**Product:** a small mecanum-wheel robot car with a five-servo arm, supplied as a kit.

**Who and why**
- Firms that run robotics courses own the cars, lend them to class after class and pay for the repairs.
- Pupils build the car, program it, and later take it apart for the next group.

**What it must do**
- Drive in any direction on smooth indoor floors at 0.5 m/s, and climb 10° ramps.
- Follow a black line and notice obstacles ahead.
- Pick up cubes of 15 to 30 mm, weighing up to 20 g, from the floor up to 120 mm ahead of the body, lift them anywhere within the arm's reach, and carry them.
- Run for a 60-minute lesson on one charge, from a 7.4 V pack.

**Limits**
- Body without the arm: at most 250 x 200 mm.
- Height with the arm at rest: at most 250 mm.
- Mass: under 1 kg with cells.
- Dry rooms, 10 to 35 °C.

**Must fit**
- Controllers with the UNO outline (68.6 x 53.3 mm) and hole pattern, which many buyers own.
- Cells come out for charging, but only with a tool.

**Building and repair**
- Screwdriver and small spanner only; no glue or soldering by the user.
- Servos, wheel motors and wheel rollers can each be replaced separately.

**Business**
- 2,000 kits a year.
- Selling price about €110; parts and making at most €50, with tooling kept low enough to pay back in the first year.

**Maker and suppliers**
- We pack and test kits ourselves. Local firms offer sheet-metal work, plastic and rubber moulding, turning, milling, 3D printing, laser cutting, circuit-board assembly and cable making. Wholesalers supply hobby motors, electronics and fasteners.

The designer's answer:

**What the brief asks of the machine**

The hardest load is the arm stretched level with its cube. The ramp sizes the wheel drive. Repeated building calls for screws, common spares and parts that are cheap to replace. At 2,000 cars a year, a mould pays only where one car uses many copies or the shape is truly solid.

**Design decisions**

1. **The arm stands at the front, the battery at the back.**
   - The shoulder is 110 mm up and 44.5 mm behind the sonar's front. A cube 120 mm ahead, its middle 15 mm up, is then √(164.5² + 95²) = 190 mm away.
   - With the arm in the middle of the car it would be 254 mm away, and the shoulder is already the weakest drive.
   - The stretched arm pulls about 0.19 N m over the front axle. The rest of the car resists with about 0.70 kg x 9.81 x 0.066 m = 0.45 N m, before counting the battery's place behind the middle.

2. **Two decks, 40 mm apart.**
   - The gearmotors and base servo lie between them; turntable, controller and battery stand in a row on top.
   - A single high deck could carry the motors underneath, but would need extra hangers for the line sensor and sonar. The lower deck puts the line sensor's faces 11 mm above the floor, and the sonar plate is simply trapped between the decks.
   - The decks are 213 mm long and 96 mm wide.

3. **Flat plates do nearly all the structural work.**
   - There are sixteen plate shapes. Moulds at even €2,000 each would add €16 a car in the first year, so they are laser-cut from 3 mm acrylic sheet.
   - Aluminium would be 2.3 times as heavy, and the shoulder would have to lift it. Acrylic's price is brittleness; a cracked plate is a cheap spare.
   - Arm plates that meet at right angles have tabs in slots with 0.2 mm play. M3 screws reach nuts in T-shaped slots, so edges need no threads.

4. **60 mm wheels on 1:48 gearmotors.**
   - At 200 rpm they give π x 0.06 x 200/60 = 0.63 m/s without load. A 50 mm wheel would give 0.52 m/s, with almost nothing left for load.
   - The ramp asks 0.85 x 9.81 x sin 10° = 1.45 N, or 0.011 N m a wheel. Each motor bears 0.03 N m for long and stalls at 0.08 N m.
   - A sawn aluminium block, 14 x 25 x 6 mm, ties each gearbox to the lower deck. It offers 7 mm of thread and needs no mould.

5. **Wheels that open for repair.**
   - Nine rollers at 45° each cover 39° of their 40° share, so the wheel rolls almost without a gap. For the same small gap, eight would have to be 27.8 mm long and make the wheel about 2.4 mm wider.
   - Each roller is a TPE tyre moulded on an acetal sleeve, turning on a 2 mm steel pin. A car uses 36, or 72,000 a year, which pays for moulds.
   - Two identical ABS flanges close on each other and trap the pins. The inner and outer sides share a mould, so both hands of wheel need two flange moulds, not four.
   - An ABS hub takes the motor shaft. Five screws open the wheel.

6. **A turntable on skids.**
   - A slewing bearing would carry the tilting load well, but adds cost. Four round-headed acrylic skids under the 70 mm disc rest on the deck instead.
   - The skids at 25 mm radius see about 0.18/0.025 = 7 N. Friction then asks roughly 0.3 x 0.18 = 0.05 N m of the base servo.

7. **Servos at the joints, one type for four of them.**
   - Moving the elbow servo down to the shoulder would save 13.4 g x 70 mm, or 0.01 N m, and need a linkage. It stays at the elbow.
   - The gripper's SG90 is 4.4 g lighter than an MG90S, which saves 0.008 N m at the shoulder.
   - Each arm joint has a servo horn on one side and, at shoulder and elbow, an M3 pivot with a lock nut on the other. The horn's 7 mm hub centres its plate in a 7.1 mm hole.

| Axis | Needed | Lasting / stall torque |
|---|---|---|
| Base | 0.05 N m, friction | 0.1 / 0.21 |
| Shoulder | 0.046 for the cube + about 0.13 for the arm = 0.18 N m | 0.1 / 0.21 |
| Elbow | 0.032 for the cube + about 0.06 for forearm and hand = 0.09 N m | 0.1 / 0.21 |
| Wrist roll | about 0.01 N m | 0.1 / 0.21 |
| Gripper | 2 x 0.2 N x 0.06 m = 0.024 N m | 0.07 / 0.15 |

   - The shoulder has just enough torque to lift slowly at full stretch, but must not stay there. A larger servo would cure that, at more cost and with a third servo type to stock. Slow lifting, and carrying only with the arm folded, fall short of the brief, and a program that stops at full stretch would overheat the servo. A spring that pulls the upper arm upright from both sides must take about 0.1 N m of the level arm, which leaves the servo 0.18 − 0.1 = 0.08 N m; its pull on the folded arm, and on one leaning back, has to be worked out.

8. **One servo closes both fingers.**
   - Twelve-tooth gears, cut as part of the finger plates, turn the second finger. Module 1.5 gives 18 mm between centres; the pivots are 18.4 mm apart, for backlash.
   - Each finger has two layers, 3 mm apart, with a soft TPE cap over both.

9. **Power and leads.**
   - Two protected 2,600 mAh 18650 cells give 7.4 V. Driving while the arm moves takes about 2 A: 2.6/2 = 1.3 h.
   - A shield on the controller drives the wheels and makes 5.8 V for the servos. Its current limits keep the total near 4.9 A with everything stalled.
   - Leads rise through slots behind the turntable and boards, and the servo leads meet in one tie. The wrist needs 285 mm, so the MG90S are ordered with 300 mm leads. The gripper has an extension.

**Making**

- Laser-cut acrylic: decks, sonar plate, turntable, arm plates, fingers and skids. Sheets are gauged to 3 ± 0.1 mm.
- Moulded: two ABS flanges, ABS hub, acetal roller core, TPE tyre and TPE finger cap.
- Sawn, drilled and tapped aluminium: motor brackets.
- Machine-placed boards: controller, shield and line sensor.
- Bought: gearmotors, servos and horns, sonar, battery holder, cells, pillars, pins, screws and leads.

**Assembly and service**

1. Bolt the motors to their brackets and these to the lower deck; add line sensor and pillars.
2. Stand the sonar plate in its slots. Fit base servo, board pillars and battery box to the upper deck, and close the decks.
3. Mount the boards. Load pins and rollers into one flange, close the wheel, and screw it to its shaft.
4. Build the turntable, then upper arm, forearm, hand and fingers, with the servos centred first.
5. Plug in and tie the leads, insert the cells and screw down the lid.

One screw frees a wheel and five more open it. The base servo takes longest to change: the upper arm comes off first, because it covers the turntable's centre screw, and the servo's own screws lie under the turntable.

**Check against the brief**

- Any direction: met by four driven mecanum wheels.
- 0.5 m/s: missed diagonally, where only two wheels drive: 0.628/√2 = 0.44 m/s without load. The motors must turn at 0.5 x √2 x 60/(π x 0.06) = 225 rpm or more, plus a margin for load. Ahead and sideways to be tested; 0.63 m/s without load.
- 10° ramp: met on torque, 0.011 of 0.03 N m; grip to be tested.
- Line and obstacles: sensors fitted; to be tested at 11 mm above the floor.
- Reach of 120 mm: met at the far end. With the upper arm level it is 75 + √(161² − 95²) − 44.5 = 160 mm. Cubes close to the sonar are to be tested, as the hand then passes near the deck's edge.
- Cubes of 15 to 30 mm: met; the caps close on each other and open to about 70 mm.
- Lifting 20 g anywhere: missed at full stretch, where the shoulder needs 0.18 N m and bears 0.1 N m for long. Without its spring, 0.18 of 0.21 N m leaves little for acceleration, and the arm must not be parked there.
- 60 minutes: to be tested; 1.3 h estimated.
- Body: met, 219 x 180 mm.
- Height at rest: met, about 200 mm with the upper arm upright and forearm lowered.
- Mass: about 850 g estimated; to be weighed.
- Dry rooms, 10 to 35 °C: servos and motors have no seals and need none there; a lesson at 35 °C is to be tested.
- UNO controllers: outline and hole pattern met, supply missed. Three of the board's pillars are M3 and the fourth is M2: at the standard place an M3 head would reach 0.5 mm into the ten-pin socket, while an M2 head clears it by 0.3 mm. Whether such a board can pass the shield's current is to be tested; a UNO R3 can't, as its inlet diode is rated for 1 A and the car takes about 2 A. The battery's inlet and its protection must move to the shield, which then feeds the controller, and its plug must not fit the UNO's own jack; room for them has to be found.
- Cells behind a tool: met, one lid screw.
- Tools: met. All screws have cross recesses, nuts and pillars are 4 to 5.5 mm across flats, and nothing is glued or soldered by the user if boards, motors and battery box come with their joints made. The tie round the servo leads is hook-and-loop, as a nylon one would have to be cut and replaced to change an MG90S.
- Separate spares: met, if spare motors are supplied with their leads soldered on.
- Class after class: not shown. Tapping screws go into the plastic hubs, shafts and horns at each rebuild, and into the battery box at each charge; how often these threads hold has to be tested, and any that strip early need metal inserts in hubs or box, or metal horns or shafts.
- Cost: not costed. Laser-cut plates, shared flange moulds, skids and hobby servos serve it, but parts and making must be added up against €50, and the six moulds against the first year's margin.

Weak spots remain. The arm sinks without power and has no stops, so a bad program can drive it into the car. Servo and sensor plugs have no key. M3x6 and M3x8 screws are easily confused. Before release the controller must bar such poses, the arm needs a rest to sink onto, the plugs need keys, and the screws need marked bags.

To the buyer: the model that follows still shows the car without the shoulder's spring, with the battery's inlet on the controller, and with motors too slow for diagonal travel. No kit can go out until all three, and the weak spots above, are put right.

design.py (build123d, millimetres) builds the pieces and their assembly, and ends with product, the parts list, where each made piece names the folder of its shop programs. Its other words: bodies: what moves as one, the first standing still; joins: how the copies of a body hold; joints: a tree, each at 0 in the pose drawn; couples: gears, screws, belts and cables; rolls: how it runs on the floor; cables: drawn only; order: each copy with the way it comes from, and how far; show: about six seconds of the product at work; along: threaded on before the wire is fixed; yearly: how many are made in a year; spec: the ratings, loads, sizes and flows of such a product; drives: what moves each axis; tools: tool points with their payload. Part 1 of 3:

FILE: design.py
"""Mecanum-wheel kit car with a five-servo arm. The car faces -y, and its left side is +x."""
import math
from functools import cache

from build123d import *


# ---------------------------------------------------------------- acrylic plates
T, T_LIMIT = 3, 0.1  # extruded sheet; each is gauged, and only those within the limit are cut
PLAY = 0.2  # of a tab in its slot, and between plates that turn on each other
SLOT = T + PLAY
LEAD_IN = 0.5  # chamfer on a tab's corners
M3_HOLE, M2_HOLE = 3.2, 2.2
NUT_SLOT = (5.7, 2.6)  # takes an ISO 4032 M3 nut
CORNER = 2

# ---------------------------------------------------------------- fasteners, by thread diameter
PAN_HEADS = {1.7: (3.2, 1.4), 2: (4, 1.6), 2.2: (4.2, 1.8), 2.5: (5, 2.1), 3: (5.6, 2.4)}  # across, high
NUTS = {2: (4, 1.6), 3: (5.5, 2.4)}  # across flats, high
SUNK_HEAD, FLAT_HEAD = 5.5, (6, 1.2)

# ---------------------------------------------------------------- chassis
AXLE_Y, WHEEL_X, WHEEL_R = 66, 75, 30
LOWER_Z, DECK_GAP = 14.5, 40
LOWER_TOP = LOWER_Z + T
UPPER_Z = LOWER_TOP + DECK_GAP
UPPER_TOP = UPPER_Z + T
DECK_FRONT, DECK_REAR, DECK_HALF, DECK_WAIST = -110, 103, 48, 42
WAIST_FRONT, WAIST_REAR = -50, 56
NOSE_R, TAIL_R = 8, 5
PILLAR_AF = 4.8
PILLARS = [(s * x, y) for x, y in ((42.5, -97), (38, 0), (42.5, 96)) for s in (1, -1)]
FRONT_WAY = (0, -29, 24, 9)  # lead slot behind the disc: x, y, length, width
REAR_WAY = (4, 30, 18, 8)  # lead slot behind the boards
MODULE_HOLES = [(s * 33, y) for s in (1, -1) for y in (-92, -72, -42, -22)]
VENT = (36, 5)
VENT_ROWS = (-58, -46, -34, 34, 46, 58)
SONAR_Y, SONAR_PLATE_W = -104.5, 59
SONAR_TAB, SONAR_TAB_X = 10, 23.5
CAN_D, CAN_X, CAN_DROP, CAN_H, CAN_WALL = 16, 13, 12.3, 13, 1.6  # HC-SR04
SONAR_BOARD = (45, 20, 1.2)
SONAR_HOLES = [(x, y) for x in (-21, 21) for y in (-8, 8)]

# ---------------------------------------------------------------- TT gearmotor: origin on the output axis, the motor toward +x
GEARBOX_X = 47
BOX_H, BOX_W, BOX_WALL = 22.4, 18.8, 1.3
BOX_NOSE, BOX_END, CRADLE_END, CRADLE_W = -11.2, 26.2, 37, 17.4
MOUNT_X, MOUNT_Y = 20.3, 8.75
CASE_SCREWS = [(23.7, 6), (23.7, -6)]
SHAFT_D, SHAFT_FLATS, SHAFT_END, FLAT_FROM = 5.4, 3.7, 18.4, 10.6
CAN_END, CAP_END, MOTOR_D, MOTOR_FLATS = 46.4, 51.2, 20, 15  # 130-size motor
STRAP_W, STRAP_T, LUG_X, TIE_AT = 9, 0.8, 31.5, 41
TRAIN_MODULE = 0.5
TRAIN = dict(pinion=8, crown=24, crown_pinion=9, first=36, first_pinion=15, second=30, second_pinion=15, output=30)  # 1:48
GEAR_PIN_X = TRAIN_MODULE * (TRAIN["second_pinion"] + TRAIN["output"]) / 2
BRACKET = (14, 25, 6)  # length, height, thickness
BRACKET_TAP_X, BRACKET_TAP_DEPTH, BRACKET_DRILL_DEPTH = 4, 7, 9

# ---------------------------------------------------------------- mecanum wheel: origin in its middle, z outward
ROLLERS, ROLLER_ANGLE, ROLLER_CIRCLE, ROLLER_L = 9, 45, 24.3, 24.4
CORE_D, CORE_BORE, CORE_L = 5, 2.2, 24.8  # hard sleeve in the roller
PIN_D, PIN_L, PIN_PLAY = 2, 30, 0.2
PIN_GRIP, PIN_LEAD_IN = 0.06, 0.4  # a pocket is this much narrower than its pin, and flared at its mouth
LOBE_FACE = 12.65  # from the roller's middle, along its pin
LOBE_Z = 9.6  # the flange's underside, and the mould's parting
LOBE_TIP, LOBE_ROOT = (22.7, 10.2), (15, 13)  # radial, tangential
LOBE_R, LOBE_ROOT_R, HEEL_ROOT_R, LOBE_BLEND = 4.4, 4.2, 1.5, 2
CUP_R, CUP_FLOOR, CUP_WALL = 14.3, 2, 2
CUP_RIM_Z, CREST_R, CREST_Z, DISH_R = 14.2, 17.8, 15, 23.2
GROOVE_R, GROOVE_Z, HEEL_Z = 21, 12.6, 4  # under the dish
LOBE_CORING = (18.4, 11.4, 7, 3)  # radial, tangential, length, width
DRAFT = 1
SPOKES, SPOKE_W, FORK_R = 5, 1.7, 7.4
HUB_R, HUB_RIM, HUB_BOSS_D, HUB_DISH = 14, 1.5, 8.4, 1.6
HUB_SCREW_R, HUB_POST_D, HUB_POST_TOP, HUB_PILOT = 7.5, 4.6, 10, 1.7
PEG_D, PEG_R = 2, 11
SOCKET_FLOOR = GEARBOX_X + SHAFT_END - WHEEL_X
STEM_END, WEB, KEY_WELL_D, SOCKET_PLAY = -17.2, 2, 4.8, 0.26

# ---------------------------------------------------------------- micro servos: origin on the shaft, on the ears' upper face
SERVO_L, SERVO_W, SERVO_OFFSET = 22.8, 12.2, 5.3
EAR_L, EAR_T, EAR_PITCH = 32.2, 2.5, 28
CASE_TOP, DOME_TOP, DOME_R = 4, 7.2, 5.9
MG_DEPTH, MG_SEAT = 21.3, 12.2  # MG90S: ears to underside, and ears to the horn's arm
SG_DEPTH, SG_SEAT = 18.4, 11  # SG90
SPLINE_D, SPLINE_TEETH, SPLINE_TOP = 4.8, 20, -0.7  # the micro servos' spline
WINDOW = (23.2, 12.6)
HORN_T, HORN_HUB_D, HORN_HUB_H, HORN_L, HORN_WEB_TOP = 1.5, 7, 3.4, 17.5, 0.3
HORN_HOLES, HORN_SPARE_HOLES = (8.5, 13.4), (6, 11, 15.8)
HORN_BORE, HORN_SCREW_HOLE = HORN_HUB_D + 0.1, 2.3

# ---------------------------------------------------------------- arm
ARM_Y, DISC_D = -71.5, 70
DISC_Z = UPPER_Z + MG_SEAT - T
SIDE_X = 20  # inner faces of uprights and forearm plates
UPRIGHT_W, SHOULDER_H, UPRIGHT_TAB = 21.5, 40, 4.6
UPRIGHT_TAB_Y = (UPRIGHT_W - UPRIGHT_TAB) / 2
SKID_PLAY = 0.3  # 0.1 to 0.5 with the sheets' limit; the disc comes down on a skid as the arm tilts it
SKID_W, SKID_H, SKID_LEGS = 13, DISC_Z - UPPER_TOP - SKID_PLAY, 10.2
SKID_LEG_W, SKID_LEG_H, SKID_NUB_R, SKID_BARB = 1.3, 6.5, 0.8, 0.3
SKID_RELIEF = 0.4  # radius at each leg's outer root, which the snap stretches
SKIDS = [(0, -25, 0), (0, 25, 0), (28.7, 0, 90), (-28.7, 0, 90)]
LINK_R, LINK_WAIST = 11.7, 14.4
UPPER_L, UPPER_OVER = 75, 1  # pivots apart; the round ends' centres beyond them
SERVO_LINK_X = SIDE_X + T - MG_SEAT
IDLE_LINK_X = -SIDE_X - T - PLAY
LINK_PILLAR = SERVO_LINK_X - IDLE_LINK_X
FORE_L, FORE_ENDS = 69, (-1, 66)
WRIST_H, WRIST_TAB, WRIST_TAB_Y = 33, 4.2, 7.2
SPARE_SLOTS = [(7.4, 6.5, 8), (22, 4.9, 4)]  # behind the wrist plate, below the middle, angle
HORN_PLATE_AT = T / 2 + EAR_T + MG_SEAT - T / 2  # from the wrist plate's middle to the horn plate's
PALM_W, PALM_REAR, PALM_FRONT, PALM_Z = 39.5, -3.8, 36, 11
PALM_TAB, PALM_TAB_Y, PALM_SPARE_TABS = 8, 13, (11.6, 26.6)
PIVOT_X, PIVOT_Y = 24.3, 9.2
FINGER_Z = PALM_Z + SG_SEAT - T
FINGER_GAP = 3
MODULE, TEETH, PRESSURE_ANGLE = 1.5, 12, 20
FINGER_LIMBS = [(21.9, 0, 5.5), (15.9, -19, 5.2), (18.4, -66, 4.6), (6.6, -27, 3.6)]  # length, angle, width
KNUCKLES = (8.6, 11.4)
SPACER_D = 7
CAP_L, CAP_W, CAP_CORNER, CAP_WALL, CAP_NOSE, CAP_DRAFT = 14, 6.6, 3.2, 1.2, 3, 0.6
CAP_DOME_R, CAP_BLEND = 7, 2.4
CAP_MOUTH, CAP_ANGLE = (41.3, -17.1), -48
CAP_WEDGE = 1.2  # degrees a side: a pocket has the finger's thickness at its mouth, and 0.6 less at its floor

# ---------------------------------------------------------------- the pose as drawn
YAW, LEAN, BEND, ROLL, OPEN = 4, 2, 117.5, -3, 60
WHEELS = {"front left": (1, -1, 55), "rear left": (1, 1, -9), "front right": (-1, -1, 29), "rear right": (-1, 1, 20)}  # side, end, angle

# ---------------------------------------------------------------- boards: UNO outline and hole pattern, the USB end toward +x
BOARD, BOARD_T, BOARD_Y, BOARD_CORNER, POST_H = (68.6, 53.3), 1.6, 4.2, 1.5, 13
BOARD_HOLES = [(20.3, 24.1), (-31.7, 19), (-31.7, -8.9)]
SMALL_HOLE, SMALL_PILLAR_AF = (19.1, -24.1), 4  # the fourth is M2, as an M3 head would foul the ten-pin socket
PITCH, POST_PIN, PIN_HOLE = 2.54, 0.64, 1
GRIP = 0.04  # a plug's contacts close this much under their pins
SOCKET_H, HEADER_H, PIN_H, TAIL = 8.5, 2.5, 6, 2.8
CONTROLLER_Z = UPPER_TOP + POST_H
SHIELD_Z = CONTROLLER_Z + BOARD_T + SOCKET_H + HEADER_H
STACK = [(10, 4.07, -24.1), (8, -20.31, -24.1), (8, -2.53, 24.1), (6, -22.85, 24.1)]  # pins, middle
JACK, JACK_AT, JACK_AXIS = (14.2, 9, 10.8), (38.2, 18), 6.3  # 5.5 x 2.1 barrel jack; the middle of its mouth
JACK_LEGS = [(JACK_AT[0] - back, JACK_AT[1] + aside, angle) for back, aside, angle in ((13.7, 0, 90), (7.7, 0, 90), (10.7, 4.7, 0))]
PLUG_BODY, PLUG_TAIL, PLUG_DROOP = 24, 18, 12
XH, XH_PITCH = (7.4, 5.75, 7), 2.5  # JST B2B-XH-A
MOTOR_SOCKETS = [(28.5, -2), (28.5, 7), (17.5, -2), (17.5, 7)]  # in the order of WHEELS
PH, PH_PITCH = (3.9, 4.5, 6), 2  # JST B2B-PH-K and B4B-PH-K; the length beyond the pins
PH_AT, SPARE_SOCKET = (-7, -12), (30, 23.2)
SERVO_HEADER, SONAR_HEADER, LINE_HEADER = (-19, 9), (-20, -10), (-20, -15.5)
AUX_HEADER, IO_HEADER = (-17, 18.8), (-10.5, 18.8)
LAMP_HEADER = (-17.5, -20)  # five pins, so that it takes the line sensor's pin-out
PLUG_H = 14
LINE_BOARD, LINE_Y = (38, 27), -88  # line sensor, its outline
LINE_HOLES = [(-14.5, 5), (14.5, 5)]
LINE_EYES = [(x, -6.5) for x in (-13, 0, 13)]
EYE, EYE_PEG_D, EYE_PEG_PITCH = (10.2, 5.8, 6.5), 2.5, 3.8  # TCRT5000
EYE_LEGS = [(x, y) for x in (-2.75, 2.75) for y in (-1.27, 1.27)]
LINE_PORT, ANGLED_BACK = (0, 9.3), 1.5

# ---------------------------------------------------------------- battery box for two 18650 cells
BATTERY, BATTERY_Y, BATTERY_WALL, LID_T = (88, 41, 21.6), 54.5, 1.3, 1.4
CELL_D, CELL_L, CELL_Y = 18.4, 68, 9.5  # 18650 with its protection board
CELL_BAY, CONTACT = (-41.7, 29.3), (11, 1)  # faces of the contacts; their width and thickness
CELL_Z = BATTERY_WALL + CELL_D / 2
BATTERY_SCREW_X, BATTERY_PAD, LID_SCREW, LID_CUP = 24, 2.2, (39.6, 16.1), 2
SWITCH, SWITCH_AT = (5, 11, 5.5), (8, 10.5)  # its body
SEAM_Z, SEAM, BOX_EDGE_R = 13.6, 0.3, 1.2
TONGUE, TONGUE_Y = (15, 5), -5  # of the lid, beside the switch: width, depth under the seam
LEAD_HOLE = (37, -BATTERY[1] / 2, 5)

# ---------------------------------------------------------------- leads
WIRE_D, POWER_WIRE_D, TIE_R, TIE_W = 1.2, 1.5, 3.3, 8
LEAD_HEIGHT, TAG_Y = 2.2, 5.6  # above a servo's underside; a motor's solder tags

X, Y, Z = Vector(1, 0, 0), Vector(0, 1, 0), Vector(0, 0, 1)
BOTTOM = (Align.CENTER, Align.CENTER, Align.MIN)
TOP = (Align.CENTER, Align.CENTER, Align.MAX)
FROM_LEFT = (Align.MIN, Align.CENTER)
FROM_BELOW = (Align.CENTER, Align.MIN)
LEAN_IN = math.tan(math.radians(DRAFT))


def polar(r, degrees):
    return Vector(r * math.cos(math.radians(degrees)), r * math.sin(math.radians(degrees)))


def frame(origin, x, z):
    return Location(Plane(origin, x_dir=x, z_dir=z))


# ================================================================ shared sketches
def t_slot(depth, nut_at):
    """Takes an M3 screw from the edge at y = 0 into its nut."""
    with BuildSketch() as slot:
        Rectangle(M3_HOLE, depth, align=FROM_BELOW)
        with Locations((0, nut_at)):
            Rectangle(*NUT_SLOT, align=FROM_BELOW)
    return slot.sketch


def tab(width):
    """Stands on the edge at y = 0."""
    with BuildSketch() as outline:
        Rectangle(width, T, align=FROM_BELOW)
        chamfer(vertices().group_by(Axis.Y)[-1], LEAD_IN)
    return outline.sketch


def ear_holes():
    return [(SERVO_OFFSET + s * EAR_PITCH / 2, 0) for s in (-1, 1)]


def servo_window():
    """Window and ear holes of an MG90S or SG90 whose shaft is at the origin."""
    with BuildSketch() as window:
        with Locations((SERVO_OFFSET, 0)):
            Rectangle(*WINDOW)
        with Locations(*ear_holes()):
            Circle(M2_HOLE / 2)
    return window.sketch


def horn_pattern(*sides):
    """Bore for a horn's hub, and screw holes along x on the given sides."""
    with BuildSketch() as pattern:
        Circle(HORN_BORE / 2)
        with Locations(*[(s * x, 0) for s in sides for x in HORN_HOLES]):
            Circle(HORN_SCREW_HOLE / 2)
    return pattern.sketch


def waisted(x0, x1):
    """Two round ends about x0 and x1, joined by hollow arcs."""
    half, mid = (x1 - x0) / 2, (x0 + x1) / 2
    radius = (half**2 + LINK_WAIST**2 / 4 - LINK_R**2) / (2 * LINK_R - LINK_WAIST)
    along, across = LINK_R * half / (radius + LINK_R), LINK_R * (radius + LINK_WAIST / 2) / (radius + LINK_R)
    with BuildSketch() as outline:
        with BuildLine():
            for s in (1, -1):
                ThreePointArc((x0 + along, s * across), (mid, s * LINK_WAIST / 2), (x1 - along, s * across))
            ThreePointArc((x0 + along, across), (x0 - LINK_R, 0), (x0 + along, -across))
            ThreePointArc((x1 - along, across), (x1 + LINK_R, 0), (x1 - along, -across))
        make_face()
    return outline.sketch


def flatted(d, flats):
    with BuildSketch() as section:
        Circle(d / 2)
        Rectangle(flats, d + 1, mode=Mode.INTERSECT)
    return section.sketch


# ================================================================ chassis
def deck_outline():
    step = DECK_HALF - DECK_WAIST
    half = [(DECK_HALF, DECK_FRONT), (DECK_HALF, WAIST_FRONT), (DECK_WAIST, WAIST_FRONT + step), (DECK_WAIST, WAIST_REAR), (DECK_HALF, WAIST_REAR + step), (DECK_HALF, DECK_REAR)]
    with BuildSketch() as deck:
        Polygon(*half, *[(-x, y) for x, y in reversed(half)], align=None)
        front, *steps, rear = deck.vertices().group_by(Axis.Y)
        fillet(front, NOSE_R)
        fillet(rear, TAIL_R)
        fillet([v for row in steps for v in row], T)
        with Locations(*PILLARS):
            Circle(M3_HOLE / 2, mode=Mode.SUBTRACT)
        with Locations((SONAR_TAB_X, SONAR_Y), (-SONAR_TAB_X, SONAR_Y)):
            Rectangle(SONAR_TAB + PLAY, SLOT, mode=Mode.SUBTRACT)
    return deck.sketch


def bracket_feet():
    x = GEARBOX_X - BOX_W / 2 - BRACKET[2] / 2
    return [(side * x, end * (AXLE_Y - MOUNT_X) + s * BRACKET_TAP_X) for side, end, _ in WHEELS.values() for s in (-1, 1)]


def make_lower_deck():
    with BuildPart() as deck:
        with BuildSketch():
            add(deck_outline())
            with Locations(*bracket_feet(), *[(x, LINE_Y + y) for x, y in LINE_HOLES]):
                Circle(M3_HOLE / 2, mode=Mode.SUBTRACT)
            with Locations((0, LINE_Y + LINE_EYES[0][1])):  # the line sensor looks through here
                RectangleRounded(LINE_BOARD[0], EYE[1] + 2, 1, mode=Mode.SUBTRACT)
            with Locations((0, LINE_Y + LINE_PORT[1])):  # room for its header's tails
                SlotOverall(16, 4, mode=Mode.SUBTRACT)
            with Locations(*[(0, y) for y in VENT_ROWS]):
                SlotOverall(*VENT, mode=Mode.SUBTRACT)
        extrude(amount=T)
    return deck.part


def make_upper_deck():
    with BuildPart() as deck:
        with BuildSketch():
            add(deck_outline())
            with Locations(Location((0, ARM_Y), 90)):
                add(servo_window(), mode=Mode.SUBTRACT)
            with Locations((SMALL_HOLE[0], BOARD_Y + SMALL_HOLE[1])):
                Circle(M2_HOLE / 2, mode=Mode.SUBTRACT)
            with Locations(*[(x, BOARD_Y + y) for x, y in BOARD_HOLES], *[(s * BATTERY_SCREW_X, BATTERY_Y) for s in (1, -1)], *MODULE_HOLES):
                Circle(M3_HOLE / 2, mode=Mode.SUBTRACT)
            for x, y, length, width in (FRONT_WAY, REAR_WAY):
                with Locations((x, y)):
                    SlotOverall(length, width, mode=Mode.SUBTRACT)
        extrude(amount=T)
    return deck.part


def make_sonar_plate():
    """Origin midway between the cans."""
    top, bottom = CAN_DROP - PLAY, CAN_DROP - DECK_GAP
    with BuildPart() as plate:
        with BuildSketch():
            with Locations((0, bottom)):
                Rectangle(SONAR_PLATE_W, top - bottom, align=FROM_BELOW)
            for x in (SONAR_TAB_X, -SONAR_TAB_X):
                with Locations((x, top)):
                    Rectangle(SONAR_TAB, PLAY, align=FROM_BELOW)
                with Locations(Location((x, CAN_DROP)), Location((x, bottom), 180)):
                    add(tab(SONAR_TAB))
            with Locations((CAN_X, 0), (-CAN_X, 0)):
                Circle(CAN_D / 2 + PLAY, mode=Mode.SUBTRACT)
            with Locations(*SONAR_HOLES):
                Circle(M2_HOLE / 2, mode=Mode.SUBTRACT)
            with Locations((0, top)):  # notch for the crystal
                RectangleRounded(12, 12.6, CORNER, mode=Mode.SUBTRACT)
            with Locations((0, -2.8)):
                Rectangle(2 * CAN_X, T, mode=Mode.SUBTRACT)
            with Locations((0, -8.8)):  # slot for the header's tails
                SlotOverall(11, T, mode=Mode.SUBTRACT)
        extrude(amount=T)
    return plate.part


def make_motor_bracket():
    """Origin between the two cross holes, on the face that bears on the gearbox."""
    length, height, thick = BRACKET
    foot = LOWER_TOP - WHEEL_R
    with BuildPart() as bracket:
        with BuildSketch():
            with Locations((0, foot)):
                Rectangle(length, height, align=FROM_BELOW)
            with Locations((0, MOUNT_Y), (0, -MOUNT_Y)):
                Circle(M3_HOLE / 2, mode=Mode.SUBTRACT)
        extrude(amount=thick)
        with Locations(*[Plane((s * BRACKET_TAP_X, foot, thick / 2), z_dir=(0, 1, 0)) for s in (-1, 1)]):
            Cylinder(1.5, BRACKET_TAP_DEPTH, align=BOTTOM, mode=Mode.SUBTRACT)
            Cylinder(1.25, BRACKET_DRILL_DEPTH, align=BOTTOM, mode=Mode.SUBTRACT)
    return bracket.part


# ================================================================ arm plates
def make_disc():
    with BuildPart() as disc:
        with BuildSketch():
            Circle(DISC_D / 2)
            add(horn_pattern(1, -1), rotation=90, mode=Mode.SUBTRACT)
            for x in (SIDE_X + T / 2, -SIDE_X - T / 2):
                with Locations((x, UPRIGHT_TAB_Y), (x, -UPRIGHT_TAB_Y)):
                    Rectangle(SLOT, UPRIGHT_TAB + PLAY, mode=Mode.SUBTRACT)
                with Locations((x, 0)):
                    Circle(M3_HOLE / 2, mode=Mode.SUBTRACT)
            with GridLocations(40.6, 33.2, 2, 2):  # spare holes
                Circle(M3_HOLE / 2, mode=Mode.SUBTRACT)
            with Locations(*[Location((x, y), angle) for x, y, angle in SKIDS]):
                Rectangle(SKID_LEGS + PLAY, SLOT, mode=Mode.SUBTRACT)
        extrude(amount=T)
    return disc.part


def make_skid():
    """Its legs snap through a slot of the disc and hang by their nubs; its round head rides on the deck."""
    with BuildPart() as skid:
        with BuildSketch():
            with BuildLine():
                ThreePointArc((-SKID_W / 2, 0), (0, -SKID_H), (SKID_W / 2, 0))
                Line((SKID_W / 2, 0), (-SKID_W / 2, 0))
            make_face()
            with GridLocations(SKID_LEGS - SKID_LEG_W, 0, 2, 1):
                Rectangle(SKID_LEG_W, SKID_LEG_H - SKID_NUB_R, align=FROM_BELOW)
            with Locations((0, SKID_LEG_H - SKID_NUB_R)), GridLocations(SKID_LEGS + 2 * (SKID_BARB - SKID_NUB_R), 0, 2, 1):
                Circle(SKID_NUB_R)
            fillet(vertices().group_by(Axis.Y)[0].sort_by(Axis.X)[2:4], 0.5)
            with GridLocations(SKID_LEGS + 2 * SKID_RELIEF, 0, 2, 1):
                Circle(SKID_RELIEF, mode=Mode.SUBTRACT)
        extrude(amount=T)
    return skid.part


def upright_outline():
    """Origin on the shoulder's axis, the foot toward -x."""
    with BuildSketch() as upright:
        Circle(UPRIGHT_W / 2)
        with Locations((-SHOULDER_H, 0)):
            Rectangle(SHOULDER_H, UPRIGHT_W, align=FROM_LEFT)
            add(t_slot(8.5, 3), rotation=-90, mode=Mode.SUBTRACT)
        with Locations(*[Location((-SHOULDER_H, s * UPRIGHT_TAB_Y), 90) for s in (1, -1)]):
            add(tab(UPRIGHT_TAB))
    return upright.sketch


def make_driven_upright():
    with BuildPart() as upright:
        with BuildSketch():
            add(upright_outline())
            add(horn_pattern(-1), mode=Mode.SUBTRACT)
            with Locations((HORN_HOLES[0] - 2 * HORN_HOLES[1], 0)):
                Circle(M2_HOLE / 2, mode=Mode.SUBTRACT)
        extrude(amount=T)
    return upright.part


def make_idle_upright():
    with BuildPart() as upright:
        with BuildSketch():
            add(upright_outline())
            Circle(M3_HOLE / 2, mode=Mode.SUBTRACT)
        extrude(amount=T)
    return upright.part


def make_servo_link():
    """Origin on the shoulder's axis, the elbow toward +x."""
    with BuildPart() as link:
        with BuildSketch():
            add(waisted(-UPPER_OVER, UPPER_L + UPPER_OVER))
            with Locations(Location(), Location((UPPER_L, 0), 180)):
                add(servo_window(), mode=Mode.SUBTRACT)
            with Locations((UPPER_L / 2, 0)):
                Circle(M3_HOLE / 2, mode=Mode.SUBTRACT)
        extrude(amount=T)
    return link.part


def make_idle_link():
    with BuildPart() as link:
        with BuildSketch():
            add(waisted(-UPPER_OVER, UPPER_L + UPPER_OVER))
            with Locations((0, 0), (UPPER_L / 2, 0), (UPPER_L, 0)):
                Circle(M3_HOLE / 2, mode=Mode.SUBTRACT)
        extrude(amount=T)
    return link.part


def forearm_outline():
    """Origin on the elbow's axis, the wrist toward +x, the lower edge toward +y."""
    with BuildSketch() as forearm:
        add(waisted(*FORE_ENDS))
        with Locations((FORE_L, 0)):
            Circle(M3_HOLE / 2, mode=Mode.SUBTRACT)
        with Locations((FORE_L, WRIST_TAB_Y), (FORE_L, -WRIST_TAB_Y)):
            Rectangle(SLOT, WRIST_TAB + PLAY, mode=Mode.SUBTRACT)
        with Locations(*[Location((FORE_L - back, y), angle) for back, y, angle in SPARE_SLOTS]):
            Rectangle(5, SLOT, mode=Mode.SUBTRACT)
    return forearm.sketch


def make_driven_forearm():
    with BuildPart() as forearm:
        with BuildSketch():
            add(forearm_outline())
            add(horn_pattern(1), mode=Mode.SUBTRACT)
        extrude(amount=T)
    return forearm.part


def make_idle_forearm():
    with BuildPart() as forearm:
        with BuildSketch():
            add(forearm_outline())
            Circle(M3_HOLE / 2, mode=Mode.SUBTRACT)
        extrude(amount=T)
    return forearm.part


def make_wrist_plate():
    with BuildPart() as plate:
        with BuildSketch():
            RectangleRounded(2 * SIDE_X, WRIST_H, CORNER)
            with Locations(*[Location((s * SIDE_X, y), -90 * s) for s in (1, -1) for y in (WRIST_TAB_Y, -WRIST_TAB_Y)]):
                add(tab(WRIST_TAB))
            with Locations(Location((SIDE_X, 0), 90), Location((-SIDE_X, 0), -90)):
                add(t_slot(7.6, 2.4), mode=Mode.SUBTRACT)
            with Locations(Location((0, -SERVO_OFFSET), 90)):
                add(servo_window(), mode=Mode.SUBTRACT)
        extrude(amount=T)
    return plate.part


def make_horn_plate():
    """Origin on the roll axis, the palm toward +y."""
    with BuildPart() as plate:
        with BuildSketch():
            Rectangle(PALM_W, 2 * PALM_Z)
            fillet(vertices().group_by(Axis.Y)[0], CORNER)
            with Locations((PALM_TAB_Y, PALM_Z), (-PALM_TAB_Y, PALM_Z)):
                add(tab(PALM_TAB))
            add(horn_pattern(1, -1), mode=Mode.SUBTRACT)
            with Locations(Location((0, PALM_Z), 180)):
                add(t_slot(5.6, 1.8), mode=Mode.SUBTRACT)
        extrude(amount=T)
    return plate.part


def make_palm():
    """Origin over the middle of the horn plate, the fingers toward +x."""
    with BuildPart() as palm:
        with BuildSketch():
            with Locations((PALM_REAR, 0)):
                RectangleRounded(PALM_FRONT - PALM_REAR, PALM_W, CORNER, align=FROM_LEFT)
            with Locations(*[(x, 0) for x in PALM_SPARE_TABS]):
                Rectangle(WRIST_TAB, PALM_W + 2 * T)
            with Locations((0, PALM_TAB_Y), (0, -PALM_TAB_Y)):
                Rectangle(SLOT, PALM_TAB + PLAY, mode=Mode.SUBTRACT)
            with Locations((0, 0), (PIVOT_X, -PIVOT_Y)):
                Circle(M3_HOLE / 2, mode=Mode.SUBTRACT)
            with Locations(Location((PIVOT_X, PIVOT_Y), 180)):
                add(servo_window(), mode=Mode.SUBTRACT)
        extrude(amount=T)
    return palm.part


def finger_joints():
    """Pivot, both knuckles, knee and tip."""
    joints = [Vector()]
    for length, angle, _ in FINGER_LIMBS:
        joints.append(joints[-1] + polar(length, angle))
    return joints


def gear_tooth():
    """An involute tooth on the x axis; each flank is one arc from the base circle to the tip."""
    pitch = MODULE * TEETH / 2
    base, tip, root = pitch * math.cos(math.radians(PRESSURE_ANGLE)), pitch + MODULE, pitch - 1.25 * MODULE
    involute = lambda r: math.degrees(math.tan(math.acos(base / r)) - math.acos(base / r))
    half = lambda r: 90 / TEETH + involute(pitch) - involute(r)
    with BuildSketch() as tooth:
        with BuildLine():
            for s in (1, -1):
                ThreePointArc(*[polar(r, s * half(r)) for r in (base, (pitch + tip) / 2 - 0.4, tip)])
            Line(polar(tip, half(tip)), polar(tip, -half(tip)))
            Polyline(polar(base, half(base)), polar(root - 1, half(base)), polar(root - 1, -half(base)), polar(base, -half(base)))
        make_face()
    return tooth.sketch


def finger_outline(first_tooth):
    """Origin on the pivot; it curls toward -y."""
    joints = finger_joints()
    with BuildSketch() as finger:
        Circle(MODULE * (TEETH / 2 - 1.25))
        with Locations(*[Location((0, 0), a) for a in range(first_tooth, 361 - first_tooth, 360 // TEETH)]):
            add(gear_tooth())
        for start, (length, angle, width) in zip(joints, FINGER_LIMBS):
            with Locations(Location(start + polar(length / 2, angle), angle)):
                SlotCenterToCenter(length, width)
        for at, d in zip(joints[1:], KNUCKLES):
            with Locations(at):
                Circle(d / 2)
                Circle(M3_HOLE / 2, mode=Mode.SUBTRACT)
    return finger.sketch


def make_driven_finger():
    with BuildPart() as finger:
        with BuildSketch():
            add(finger_outline(30))
            add(horn_pattern(1), mode=Mode.SUBTRACT)
        extrude(amount=T)
    return finger.part


def make_idle_finger():
    """Its teeth stand half a pitch on, so that both fingers close evenly."""
    with BuildPart() as finger:
        with BuildSketch():
            add(finger_outline(45))
            Circle(M3_HOLE / 2, mode=Mode.SUBTRACT)
        extrude(amount=T)
    return finger.part


def drafted_block(width, depth, corner, length, side_draft=CAP_DRAFT):
    with BuildPart() as block:
        for z in (0, length):
            narrower, less = [math.tan(math.radians(draft)) * z for draft in (side_draft, CAP_DRAFT)]
            with BuildSketch(Plane.XY.offset(z)):
                RectangleRounded(width - 2 * narrower, depth - 2 * less, corner - less)
        loft(ruled=True)
    return block.part


def make_finger_cap():
    """A pocket for each layer of the finger, which bears in it at mouth, knee and tip, and wedges its sides apart."""
    with BuildPart() as cap:
        add(drafted_block(2 * (T + CAP_WALL) + FINGER_GAP, CAP_W + 2 * CAP_WALL, CAP_CORNER, CAP_L + CAP_NOSE))
        with BuildSketch(Plane.XZ):  # the domed nose
            Rectangle(CAP_DOME_R, CAP_L + CAP_NOSE, align=(Align.MIN, Align.MIN))
            fillet(vertices().group_by(Axis.Y)[-1].sort_by(Axis.X)[-1], CAP_DOME_R - 0.5)
        revolve(mode=Mode.INTERSECT)
        fillet(cap.faces().filter_by(GeomType.REVOLUTION)[0].edges().filter_by(GeomType.BSPLINE), CAP_BLEND)
        with GridLocations(T + FINGER_GAP, 0, 2, 1):
            add(drafted_block(T, CAP_W, 0.6, CAP_L, CAP_WEDGE), mode=Mode.SUBTRACT)
    return cap.part


# ================================================================ mecanum wheel
def roller_place(hand, k=0):
    """z runs along the pin of roller k, x points away from the axle."""
    return Rot(0, 0, k * 360 / ROLLERS) * Pos(ROLLER_CIRCLE, 0, 0) * Rot(-hand * ROLLER_ANGLE, 0, 0)


def roller_radius(s):
    """At s from its middle the roller just reaches the wheel's round outline."""
    side = s * math.sin(math.radians(ROLLER_ANGLE))
    return WHEEL_R - math.hypot(ROLLER_CIRCLE, side)


def make_roller_core():
    lean = LEAN_IN / 2 * CORE_L / 2
    with BuildPart() as core:
        with BuildSketch(Plane.XZ):
            Polygon((CORE_BORE / 2, 0), (CORE_BORE / 2 + lean, -CORE_L / 2), (CORE_D / 2 - 2 * lean, -CORE_L / 2), (CORE_D / 2, 0), (CORE_D / 2 - 2 * lean, CORE_L / 2), (CORE_BORE / 2 + lean, CORE_L / 2), align=None)
        revolve()
    return core.part


def roller_barrel():
    end = ROLLER_L / 2
    with BuildPart() as barrel:
        with BuildSketch(Plane.XZ):
            with BuildLine():
                ThreePointArc((roller_radius(end), -end), (roller_radius(0), 0), (roller_radius(end), end))
                Polyline((roller_radius(end), end), (0, end), (0, -end), (roller_radius(end), -end))
            make_face()
        revolve()
    return barrel.part


def make_roller_tyre():
    end, narrow = ROLLER_L / 2, CORE_D / 2 - LEAN_IN * ROLLER_L / 2
    with BuildPart() as tyre:
        add(roller_barrel())
        with BuildSketch(Plane.XZ):
            Polygon((0, -end), (narrow, -end), (CORE_D / 2, 0), (narrow, end), (0, end), align=None)
        revolve(mode=Mode.SUBTRACT)
    return tyre.part


def flange_lobe(root_r):
    """A drop that carries one end of a pin; its axis lies in the parting."""
    span = Vector(*LOBE_TIP) - Vector(*LOBE_ROOT)
    tip, side = Vector(span.length, 0), math.degrees(math.acos((root_r - LOBE_R) / span.length))
    with BuildPart() as lobe:
        with BuildSketch(Plane((*LOBE_ROOT, LOBE_Z), x_dir=span, z_dir=span.cross(-Z))):
            with BuildLine():
                CenterArc((0, 0), root_r, side, 180 - side)
                Line(polar(root_r, side), tip + polar(LOBE_R, side))
                CenterArc(tip, LOBE_R, 0, side)
                Line((-root_r, 0), tip + X * LOBE_R)
            make_face()
        revolve(axis=Axis((*LOBE_ROOT, LOBE_Z), span))
    return lobe.part


def round_the_wheel(shape):
    return [Rot(0, 0, k * 360 / ROLLERS) * shape for k in range(ROLLERS)]


def flange_cup():
    """The room for the hub."""
    with BuildPart() as cup:
        with BuildSketch(Plane.XZ):
            Polygon((0, CUP_FLOOR), (CUP_R - LEAN_IN * (CUP_RIM_Z - CUP_FLOOR), CUP_FLOOR), (CUP_R, CUP_RIM_Z), (CREST_R, CREST_Z), (CREST_R + 1, CREST_Z + 1), (0, CREST_Z + 1), align=None)
        revolve()
    return cup.part


@cache
def flange_crown():
    """All of a flange that lies above its parting, before it is hollowed."""
    with BuildPart() as crown:
        with BuildSketch(Plane.XZ):
            with BuildLine():
                Polyline((DISH_R, LOBE_Z), (0, LOBE_Z), (0, CREST_Z), (CREST_R, CREST_Z))
                RadiusArc((CREST_R, CREST_Z), (CREST_R + 1.8, CREST_Z - 0.9), 2.4)
                RadiusArc((CREST_R + 1.8, CREST_Z - 0.9), (DISH_R, LOBE_Z), 7)
            make_face()
        revolve()
        add(round_the_wheel(split(flange_lobe(LOBE_ROOT_R), Plane.XY.offset(LOBE_Z), mode=Mode.PRIVATE)))
        fillet(crown.edges().filter_by(GeomType.BSPLINE), LOBE_BLEND)
    return crown.part


def roller_room():
    with BuildPart() as room:
        with Locations(roller_place(1) * Pos(0, 0, LOBE_FACE)):
            Cone(roller_radius(6) + 0.6, roller_radius(LOBE_FACE) + 0.8, LOBE_FACE - 6, align=TOP)
    return room.part


def flange_hollows():
    """All open toward the wheel's middle: room for the rollers' ends, pockets for the pins, and corings that keep the wall even."""
    pin = roller_place(1)
    half, end, flare = (PIN_D - PIN_GRIP) / 2, PIN_L / 2 + PIN_PLAY, 2 * PIN_LEAD_IN
    corners = [(pin * Pos(0, y, s)).position for y, s in ((0, LOBE_FACE - 1), (0, end), (PIN_D / 2, end))]
    mouth = pin * Pos(0, 0, LOBE_FACE + PIN_LEAD_IN)
    with BuildPart() as room:
        add(roller_room())
        with BuildSketch(Plane.YZ.offset(ROLLER_CIRCLE)):
            Polygon(*[(c.Y, c.Z) for c in corners], (corners[2].Y + 0.1, HEEL_Z), (corners[0].Y, HEEL_Z), align=None)
        extrude(amount=half, both=True)
        with Locations(mouth):  # the pin's round seat
            Cylinder(half, end - LOBE_FACE - PIN_LEAD_IN, align=BOTTOM)
            Cone(half + flare, half, flare, align=TOP)
        with BuildSketch(Plane(mouth * Rot(-90, 0, 0))):
            Polygon((half, 0), (half + flare, flare), (-half - flare, flare), (-half, 0), align=None)
        extrude(amount=2 * LOBE_R)
        with BuildSketch(Plane.XY.offset(HEEL_Z)), Locations(LOBE_CORING[:2]):
            SlotOverall(*LOBE_CORING[2:])
        extrude(amount=GROOVE_Z - 0.8 - HEEL_Z, taper=DRAFT)
    with BuildPart() as groove:
        with BuildSketch(Plane.XZ):
            Polygon((0, -1), (GROOVE_R + 0.3, -1), (GROOVE_R, LOBE_Z + 0.4), (CREST_R + 0.4, GROOVE_Z), (0, GROOVE_Z), align=None)
        revolve()
        add(flange_barrel(), mode=Mode.SUBTRACT)
    return [*round_the_wheel(room.part), groove.part]


def flange_barrel():
    wall, top = CUP_R + CUP_WALL, CREST_Z - 2
    with BuildPart() as barrel:
        Cone(wall - LEAN_IN * top, wall, top, align=BOTTOM)
    return barrel.part


@cache
def make_left_flange():
    """Two of one hand close on each other at z = 0; front left and rear right wheel."""
    with BuildPart() as heel:
        add(split(flange_lobe(HEEL_ROOT_R), Plane.XY.offset(LOBE_Z), Keep.BOTTOM, mode=Mode.PRIVATE))
        split(bisect_by=Plane(roller_place(1)).offset(LOBE_FACE))
    with BuildPart() as flange:
        add(flange_crown())
        add(round_the_wheel(heel.part))
        add(flange_barrel())
        add(flange_hollows(), mode=Mode.SUBTRACT)
        add(flange_cup(), mode=Mode.SUBTRACT)
        with BuildSketch():
            Circle(HUB_BOSS_D / 2 + 0.1)
            with PolarLocations(HUB_SCREW_R, SPOKES):
                Circle(1.2)
            with Locations(polar(PEG_R, -180 / SPOKES)):
                Circle(PEG_D / 2 + 0.1)
        extrude(amount=CUP_FLOOR, mode=Mode.SUBTRACT)
        with Locations(polar(PEG_R, 180 / SPOKES)):  # clocks the other flange
            Cone(PEG_D / 2 - 0.15, PEG_D / 2, CUP_FLOOR - 0.4, align=TOP)
    return flange.part


def make_right_flange():
    """Front right and rear left wheel."""
    with BuildPart() as flange:
        add(mirror(make_left_flange(), Plane.XZ, mode=Mode.PRIVATE))
    return flange.part


def hub_well():
    """Takes the centre screw and the driver."""
    floor = SOCKET_FLOOR + WEB
    with BuildPart() as well:
        with Locations((0, 0, floor)):
            Cone(KEY_WELL_D / 2, KEY_WELL_D / 2 + LEAN_IN * (CREST_Z - floor), CREST_Z - floor, align=BOTTOM)
    return well.part


def hub_rib(start, end):
    with BuildPart() as rib:
        with BuildSketch(Plane((start.X, start.Y, CUP_FLOOR), x_dir=(end - start).cross(-Z), z_dir=end - start)):
            Trapezoid(SPOKE_W, CUP_RIM_Z - CUP_FLOOR, 90 - DRAFT, align=FROM_BELOW)
        extrude(amount=(end - start).length)
    return rib.part


@cache
def make_wheel_hub():
    high = CUP_RIM_Z - CUP_FLOOR
    lean, boss = LEAN_IN * high, HUB_BOSS_D / 2
    fork = Vector(FORK_R, 0)
    ribs = [hub_rib(Vector(boss - 1, 0), fork + Vector(0.3, 0)), *[hub_rib(fork - Vector(0.4, 0), polar(HUB_R - 0.9, s * 90 / SPOKES)) for s in (1, -1)]]
    with BuildPart() as hub:
        with BuildSketch(Plane.XZ):
            Polygon((HUB_R, CUP_FLOOR), (HUB_R - lean, CUP_RIM_Z), (HUB_R - HUB_RIM, CUP_RIM_Z), (HUB_R - HUB_RIM - lean, CUP_FLOOR), align=None)
            Polygon((0, STEM_END), (boss - LEAN_IN * (CUP_FLOOR - STEM_END), STEM_END), (boss, CUP_FLOOR), (boss - 0.6, CUP_RIM_Z), (0, CUP_RIM_Z), align=None)
        revolve()
        with PolarLocations(0, SPOKES):
            add(ribs)
        with PolarLocations(HUB_SCREW_R, SPOKES), Locations((0, 0, CUP_FLOOR)):
            Cone(HUB_POST_D / 2, HUB_POST_D / 2 - 0.4, HUB_POST_TOP - CUP_FLOOR, align=BOTTOM)
            Cone(HUB_PILOT / 2 + 0.04, HUB_PILOT / 2 - 0.04, 6.5, align=BOTTOM, mode=Mode.SUBTRACT)
        with BuildSketch(Plane.XZ):  # the dished face
            Polygon((0, CUP_RIM_Z - HUB_DISH), (boss + 1, CUP_RIM_Z - HUB_DISH), (HUB_R - HUB_RIM + 0.2, CUP_RIM_Z + 0.1), (0, CUP_RIM_Z + 0.1), align=None)
        revolve(mode=Mode.SUBTRACT)
        add(hub_well(), mode=Mode.SUBTRACT)
        with BuildSketch(Plane.XY.offset(STEM_END)):  # socket for a TT gearmotor's shaft
            add(flatted(SHAFT_D + SOCKET_PLAY, SHAFT_FLATS + SOCKET_PLAY))
        extrude(amount=SOCKET_FLOOR - STEM_END, taper=0.55, mode=Mode.SUBTRACT)
        chamfer(hub.faces().sort_by(Axis.Z)[0].inner_wires()[0].edges(), 0.3)
        with Locations((0, 0, SOCKET_FLOOR)):
            Cylinder(1.2, WEB, align=BOTTOM, mode=Mode.SUBTRACT)
    return hub.part


# ================================================================ boards
def pin_row(count, rows=1, pitch=PITCH):
    return [((i - (count - 1) / 2) * pitch, (j - (rows - 1) / 2) * pitch) for i in range(count) for j in range(rows)]


def moved(points, at):
    return [(at[0] + x, at[1] + y) for x, y in points]


STACK_PINS = [p for count, *at in STACK for p in moved(pin_row(count), at)]


def bare_board(size, screws, pins):
    with BuildPart() as board:
        with BuildSketch():
            RectangleRounded(*size, BOARD_CORNER)
            if screws:
                with Locations(*screws):
                    Circle(M3_HOLE / 2, mode=Mode.SUBTRACT)
            with Locations(*pins):
                Circle(PIN_HOLE / 2, mode=Mode.SUBTRACT)
        extrude(amount=BOARD_T)
    return board.part


def make_controller_board():
    with BuildPart() as board:
        add(bare_board(BOARD, BOARD_HOLES, STACK_PINS + moved(pin_row(10, 2), IO_HEADER)))
        with Locations(SMALL_HOLE):
            Hole(M2_HOLE / 2)
        with BuildSketch(), Locations(*[Location((x, y), angle) for x, y, angle in JACK_LEGS]):
            SlotOverall(3, PIN_HOLE)
        extrude(amount=BOARD_T, mode=Mode.SUBTRACT)
    return board.part


def make_shield_board():
    motors = [p for at in MOTOR_SOCKETS for p in moved(pin_row(2, pitch=XH_PITCH), at)]
    sockets = moved(pin_row(4, pitch=PH_PITCH), PH_AT) + moved(pin_row(2, pitch=PH_PITCH), SPARE_SOCKET)
    headers = moved(pin_row(5, 3), SERVO_HEADER) + [p for count, at in ((5, LINE_HEADER), (5, LAMP_HEADER), (4, SONAR_HEADER), (4, AUX_HEADER)) for p in moved(pin_row(count), at)]
    return bare_board(BOARD, [], STACK_PINS + motors + sockets + headers)


def make_line_board():
    with BuildPart() as board:
        add(bare_board(LINE_BOARD, LINE_HOLES, moved(pin_row(5), LINE_PORT) + [leg for eye in LINE_EYES for leg in moved(EYE_LEGS, eye)]))
        with Locations(*LINE_EYES), GridLocations(0, EYE_PEG_PITCH, 1, 2):
            Hole(EYE_PEG_D / 2)
    return board.part


# ================================================================ bought: fasteners
def cross_recess(head, floor, top):
    with BuildPart() as recess:
        for plane in (Plane.XZ, Plane.YZ):
            with BuildSketch(plane):
                Polygon((-0.1 * head, floor), (0.1 * head, floor), (0.26 * head, top), (-0.26 * head, top), align=None)
            extrude(amount=0.06 * head, both=True)
    return recess.part


@cache
def make_screw(d, length, tapping=False):
    """Pan head with a cross recess: ISO 7045, or a tapping screw."""
    head, high = PAN_HEADS[d]
    point, tip = (0.8 * d, 0.1 * d) if tapping else (0.12 * d, 0.38 * d)
    with BuildPart() as screw:
        with BuildSketch(Plane.XZ):
            with BuildLine():
                Polyline((0.28 * head, high), (0, high), (0, -length), (tip, -length), (d / 2, point - length), (d / 2, 0), (head / 2, 0), (head / 2, 0.42 * high))
                RadiusArc((head / 2, 0.42 * high), (0.28 * head, high), -0.7 * high)
            make_face()
        revolve()
        add(cross_recess(head, 0.3 * high, high), mode=Mode.SUBTRACT)
    return screw.part


def make_sunk_screw(d, length):
    """ISO 7046; origin on top of its head."""
    with BuildPart() as screw:
        Cone(d / 2, SUNK_HEAD / 2, (SUNK_HEAD - d) / 2, align=TOP)
        Cylinder(d / 2, length, align=TOP)
        add(cross_recess(SUNK_HEAD, -1.6, 0), mode=Mode.SUBTRACT)
    return screw.part

def make_flat_screw(d, length):
    """Low flat head with a cross recess."""
    head, high = FLAT_HEAD
    with BuildPart() as screw:
        Cylinder(head / 2, high, align=BOTTOM)
        fillet(screw.edges().group_by(Axis.Z)[-1], 0.3)
        Cylinder(d / 2, length, align=TOP)
        add(cross_recess(head, -0.2, high), mode=Mode.SUBTRACT)
    return screw.part


@cache
def make_nut(d, lock=False):
    """ISO 4032, or ISO 10511 with its nylon collar."""
    flats, high = NUTS[d]
    with BuildPart() as nut:
        with BuildSketch():
            RegularPolygon(flats / 2, 6, major_radius=False)
        extrude(amount=high)
        if lock:
            with Locations((0, 0, high)):
                Cone(2.6, 2.2, 1.6, align=BOTTOM)
        Hole(d / 2)
    return nut.part


@cache
def make_pillar(flats, length, d=3):
    """Hexagon pillar with a thread at each end."""
    with BuildPart() as pillar:
        with BuildSketch():
            RegularPolygon(flats / 2, 6, major_radius=False)
        extrude(amount=length)
        for z, align in ((0, BOTTOM), (length, TOP)):
            with Locations((0, 0, z)):
                Cylinder(d / 2, min(8, length / 2), align=align, mode=Mode.SUBTRACT)
    return pillar.part


@cache
def make_spacer(length):
    with BuildPart() as spacer:
        Cylinder(SPACER_D / 2, length, align=BOTTOM)
        Hole(M3_HOLE / 2)
    return spacer.part


def make_pin(length):
    """ISO 2338."""
    with BuildPart() as pin:
        Cylinder(PIN_D / 2, length, align=BOTTOM)
        chamfer(pin.edges().filter_by(GeomType.CIRCLE), 0.2)
    return pin.part


# ================================================================ bought: servos
def spline_section():
    with BuildSketch() as section:
        Polygon(*[polar(SPLINE_D / 2 - 0.25 * (k % 2), k * 180 / SPLINE_TEETH) for k in range(2 * SPLINE_TEETH)], align=None)
    return section.sketch


def make_servo_case(depth):
    with BuildPart() as case:
        with BuildSketch(Plane.XY.offset(-depth)), Locations((SERVO_OFFSET, 0)):
            RectangleRounded(SERVO_L, SERVO_W, 0.8)
        extrude(amount=depth + CASE_TOP)
        for z in (4.2 - depth, -EAR_T - 1.4):  # seams of the three shells
            with BuildSketch(Plane.XY.offset(z)), Locations((SERVO_OFFSET, 0)):
                Rectangle(SERVO_L + 1, SERVO_W + 1)
                RectangleRounded(SERVO_L - 0.4, SERVO_W - 0.4, 0.6, mode=Mode.SUBTRACT)
            extrude(amount=0.3, mode=Mode.SUBTRACT)
        with BuildSketch():
            with Locations((SERVO_OFFSET, 0)):
                RectangleRounded(EAR_L, SERVO_W, 0.8)
            with Locations(*ear_holes()):
                Circle(M2_HOLE / 2, mode=Mode.SUBTRACT)
            with Locations((SERVO_OFFSET - EAR_L / 2, 0), (SERVO_OFFSET + EAR_L / 2, 0)):
                Rectangle(3, 1, mode=Mode.SUBTRACT)
        extrude(amount=-EAR_T)
        with BuildSketch(Plane.XY.offset(CASE_TOP)):
            Circle(DOME_R)
            with Locations((DOME_R, 0)):
                Circle(2.8)
        extrude(amount=DOME_TOP - CASE_TOP)
        with Locations((SERVO_OFFSET + SERVO_L / 2 - 4, 0, CASE_TOP)):  # pad beside the dome
            Box(5, 7, 0.3, align=BOTTOM)
        with Locations((0, 0, 1)):  # room for the output gear and its shaft
            Cylinder(SPLINE_D / 2 + 0.05, DOME_TOP, align=BOTTOM, mode=Mode.SUBTRACT)
        with Locations((0, 0, CASE_TOP)):
            Cylinder(4.9, 2.1, align=BOTTOM, mode=Mode.SUBTRACT)
    return case.part


def make_servo_output(seat):
    with BuildPart() as output:
        with Locations((0, 0, 1.1)):
            Cylinder(SPLINE_D / 2, DOME_TOP - 1, align=BOTTOM)
        with Locations((0, 0, CASE_TOP + 0.05)):
            Cylinder(4.7, 2, align=BOTTOM)
        with BuildSketch(Plane.XY.offset(DOME_TOP + 0.1)):
            add(spline_section())
        extrude(amount=seat + SPLINE_TOP - DOME_TOP - 0.1)
        with Locations((0, 0, seat + SPLINE_TOP)):
            Cylinder(1.25, 5.5, align=TOP, mode=Mode.SUBTRACT)
    return output.part


def make_horn(*sides):
    """Origin on the face of its arms that bears on the plate."""
    with BuildPart() as horn:
        with BuildSketch():
            for s in sides:
                Polygon((0, -2.8 * s), (s * (HORN_L - 2), -2 * s), (s * (HORN_L - 2), 2 * s), (0, 2.8 * s), align=None)
                with Locations((s * (HORN_L - 2), 0)):
                    Circle(2)
            with Locations(*[(s * x, 0) for s in sides for x in HORN_HOLES]):
                Circle(0.8, mode=Mode.SUBTRACT)
            with Locations(*[(s * x, 0) for s in sides for x in HORN_SPARE_HOLES]):
                Circle(0.5, mode=Mode.SUBTRACT)
        extrude(amount=HORN_T)
        with Locations((0, 0, -HORN_HUB_H)):
            Cylinder(HORN_HUB_D / 2, HORN_HUB_H + HORN_T, align=BOTTOM)
        chamfer(horn.edges().group_by(Axis.Z)[0], 0.3)
        with BuildSketch(Plane.XY.offset(SPLINE_TOP)):
            add(spline_section())
        extrude(amount=-HORN_HUB_H, mode=Mode.SUBTRACT)
        with Locations((0, 0, HORN_T)):
            CounterBoreHole(1.35, 2.65, HORN_T - HORN_WEB_TOP)
    return horn.part


# ================================================================ bought: TT gearmotor
def pitch_r(gear):
    return TRAIN_MODULE * TRAIN[gear] / 2


def motor_section(grow):
    with BuildSketch() as section:
        Circle(MOTOR_D / 2 + grow)
        Rectangle(MOTOR_D + 4, MOTOR_FLATS + 2 * grow, mode=Mode.INTERSECT)
    return section.sketch


def make_gearbox_half(outer):
    """The half on +z. The case screws pass through the outer one and cut into the inner one."""
    half = BOX_W / 2
    with BuildPart() as box:
        with BuildSketch(), Locations((BOX_NOSE, 0)):
            Rectangle(BOX_END - BOX_NOSE, BOX_H, align=FROM_LEFT)
            fillet(vertices().group_by(Axis.X)[0], 4.5)
        extrude(amount=half)
        fillet(box.edges().group_by(Axis.Z)[-1], 0.6)
        with BuildSketch(Plane.YZ.offset(BOX_END)):  # the motor's cradle
            add(motor_section((CRADLE_W - MOTOR_FLATS) / 2))
            add(motor_section(0.05), mode=Mode.SUBTRACT)
            Rectangle(BOX_H + 1, half, align=FROM_BELOW, mode=Mode.INTERSECT)
        extrude(amount=CRADLE_END - BOX_END)
        with Locations((LUG_X, 0, CRADLE_W / 2)):  # the strap's lug
            Box(2.4, 5, 1.8, align=BOTTOM)
        with Locations((BOX_NOSE - 2.5, 0)):
            Box(5, 5, 1.4, align=BOTTOM)
            Hole(1.3)
        with BuildSketch():  # the gear room
            with Locations((BOX_NOSE + BOX_WALL, 0)):
                RectangleRounded(MOUNT_X + 1 - BOX_NOSE - BOX_WALL, BOX_H - 2 * BOX_WALL, 3.5, align=FROM_LEFT)
            with Locations((MOUNT_X, MOUNT_Y), (MOUNT_X, -MOUNT_Y)):
                Circle(2.6, mode=Mode.SUBTRACT)
        extrude(amount=half - BOX_WALL, mode=Mode.SUBTRACT)
        with Locations(Plane.YZ.offset(BOX_END)):
            Cylinder(3.1, 7, align=TOP, mode=Mode.SUBTRACT)
        Hole(SHAFT_D / 2 + 0.05)
        with Locations((GEAR_PIN_X, 0)):
            Cylinder(PIN_D / 2, half - 0.4, align=BOTTOM, mode=Mode.SUBTRACT)
        with Locations((MOUNT_X, MOUNT_Y), (MOUNT_X, -MOUNT_Y)):
            Hole(1.55)
        with Locations(*[(x, y, half) for x, y in CASE_SCREWS]):
            if outer:
                CounterBoreHole(0.95, 1.75, 1.6)
            else:
                Hole(0.65)
    return box.part


def make_motor_can():
    """Steel can with its two magnets."""
    with BuildPart() as can:
        with BuildSketch(Plane.YZ.offset(BOX_END)):
            add(motor_section(0))
        extrude(amount=CAN_END - BOX_END)
        with Locations(Plane.YZ.offset(BOX_END)):
            Cylinder(3, 1.6, align=TOP)
            Cylinder(1.03, 4, mode=Mode.SUBTRACT)
        with Locations(Plane.YZ.offset(BOX_END + 1)):
            Cylinder(6.8, CAN_END - BOX_END, align=BOTTOM, mode=Mode.SUBTRACT)
    return can.part


def make_motor_cap():
    """Carries the brushes and the rear bush; its two tags lie on -z."""
    with BuildPart() as cap:
        with BuildSketch(Plane.YZ.offset(CAN_END)):
            add(motor_section(0))
        extrude(amount=CAP_END - CAN_END)
        chamfer(cap.edges().group_by(Axis.X)[-1], 0.8)
        with Locations((CAN_END + 1.4, 0)), GridLocations(0, MOTOR_D, 1, 2):  # notches for the can's tabs
            Box(2.8, 2, 4, mode=Mode.SUBTRACT)
        with Locations(Plane.YZ.offset(CAP_END)):
            Cylinder(4.9, 2, align=BOTTOM)
            Cylinder(1.03, 6, mode=Mode.SUBTRACT)
        with Locations(Plane.YZ.offset(CAN_END)):
            Cylinder(5, 3.4, align=BOTTOM, mode=Mode.SUBTRACT)
        with Locations(*[(CAN_END + 2, s * TAG_Y, -MOTOR_FLATS / 2) for s in (1, -1)]):
            Box(2, 1.4, 1, align=TOP)
    return cap.part


def make_motor_rotor():
    """Along z from the output axis: pinion, shaft, three-pole armature and commutator."""
    pinion = GEAR_PIN_X + pitch_r("crown")
    with BuildPart() as rotor:
        with BuildSketch(Plane.XY.offset(BOX_END + 5)):
            Circle(6.4)
            with PolarLocations(6.4, 3):
                Rectangle(6, 1.6, mode=Mode.SUBTRACT)
        extrude(amount=10)
        for r, z0, z1 in ((1, pinion, CAP_END + 2.3), (pitch_r("pinion"), pinion - 1.6, pinion + 2.4), (2, CAN_END - 2, CAN_END + 3.2)):
            with Locations((0, 0, z0)):
                Cylinder(r, z1 - z0, align=BOTTOM)
    return rotor.part


def stepped_gear(bore, *steps):
    """Wheels of one moulding at their pitch circles: radius, from, to."""
    with BuildPart() as gear:
        for r, z0, z1 in steps:
            with Locations((0, 0, z0)):
                Cylinder(r - 0.05, z1 - z0, align=BOTTOM)
        Hole(bore / 2 + 0.04)
    return gear.part


def make_crown_gear():
    return stepped_gear(PIN_D, (pitch_r("crown_pinion"), -8, -4.2), (pitch_r("crown") + 0.5, -4.2, -2.1), (2, -2.1, 2.2))


def make_first_gear():
    return stepped_gear(SHAFT_D, (pitch_r("first"), -8, -4.8), (pitch_r("first_pinion"), -4.8, 4.7))


def make_second_gear():
    return stepped_gear(PIN_D, (pitch_r("second"), 2.3, 4.4), (pitch_r("second_pinion"), 4.4, 8))


def make_output_shaft():
    with BuildPart() as shaft:
        Cylinder(SHAFT_D / 2, 2 * FLAT_FROM)
        with BuildSketch():
            add(flatted(SHAFT_D, SHAFT_FLATS))
        extrude(amount=SHAFT_END, both=True)
        with Locations((0, 0, 4.8)):
            Cylinder(pitch_r("output") - 0.05, 3.2, align=BOTTOM)
        with Locations((0, 0, SHAFT_END)):
            Cylinder(0.85, 9, align=TOP, mode=Mode.SUBTRACT)
    return shaft.part


def make_motor_strap():
    start, half = LUG_X - 3.2, CRADLE_W / 2
    with BuildPart() as strap:
        with BuildSketch(Plane.XZ):
            with Locations((start, 0)):
                Rectangle(CAP_END + STRAP_T - start, 2 * (half + STRAP_T), align=FROM_LEFT)
                fillet(vertices().group_by(Axis.X)[-1], 2)
                Rectangle(CAP_END - start, 2 * half, align=FROM_LEFT, mode=Mode.SUBTRACT)
        extrude(amount=STRAP_W / 2, both=True)
        with Locations(Plane.YZ.offset(CAP_END)):
            Cylinder(8, STRAP_T, align=BOTTOM)
            Cylinder(5, 3, mode=Mode.SUBTRACT)
        with Locations((CAN_END + 1.4, 0)):  # a round pad on each leg
            Cylinder(2.2, 2 * (half + STRAP_T + 0.3))
            Box(5, 5, 2 * half, mode=Mode.SUBTRACT)
        with Locations((LUG_X, 0)):
            Box(2.4, 5.2, BOX_W + 4, mode=Mode.SUBTRACT)
    return strap.part
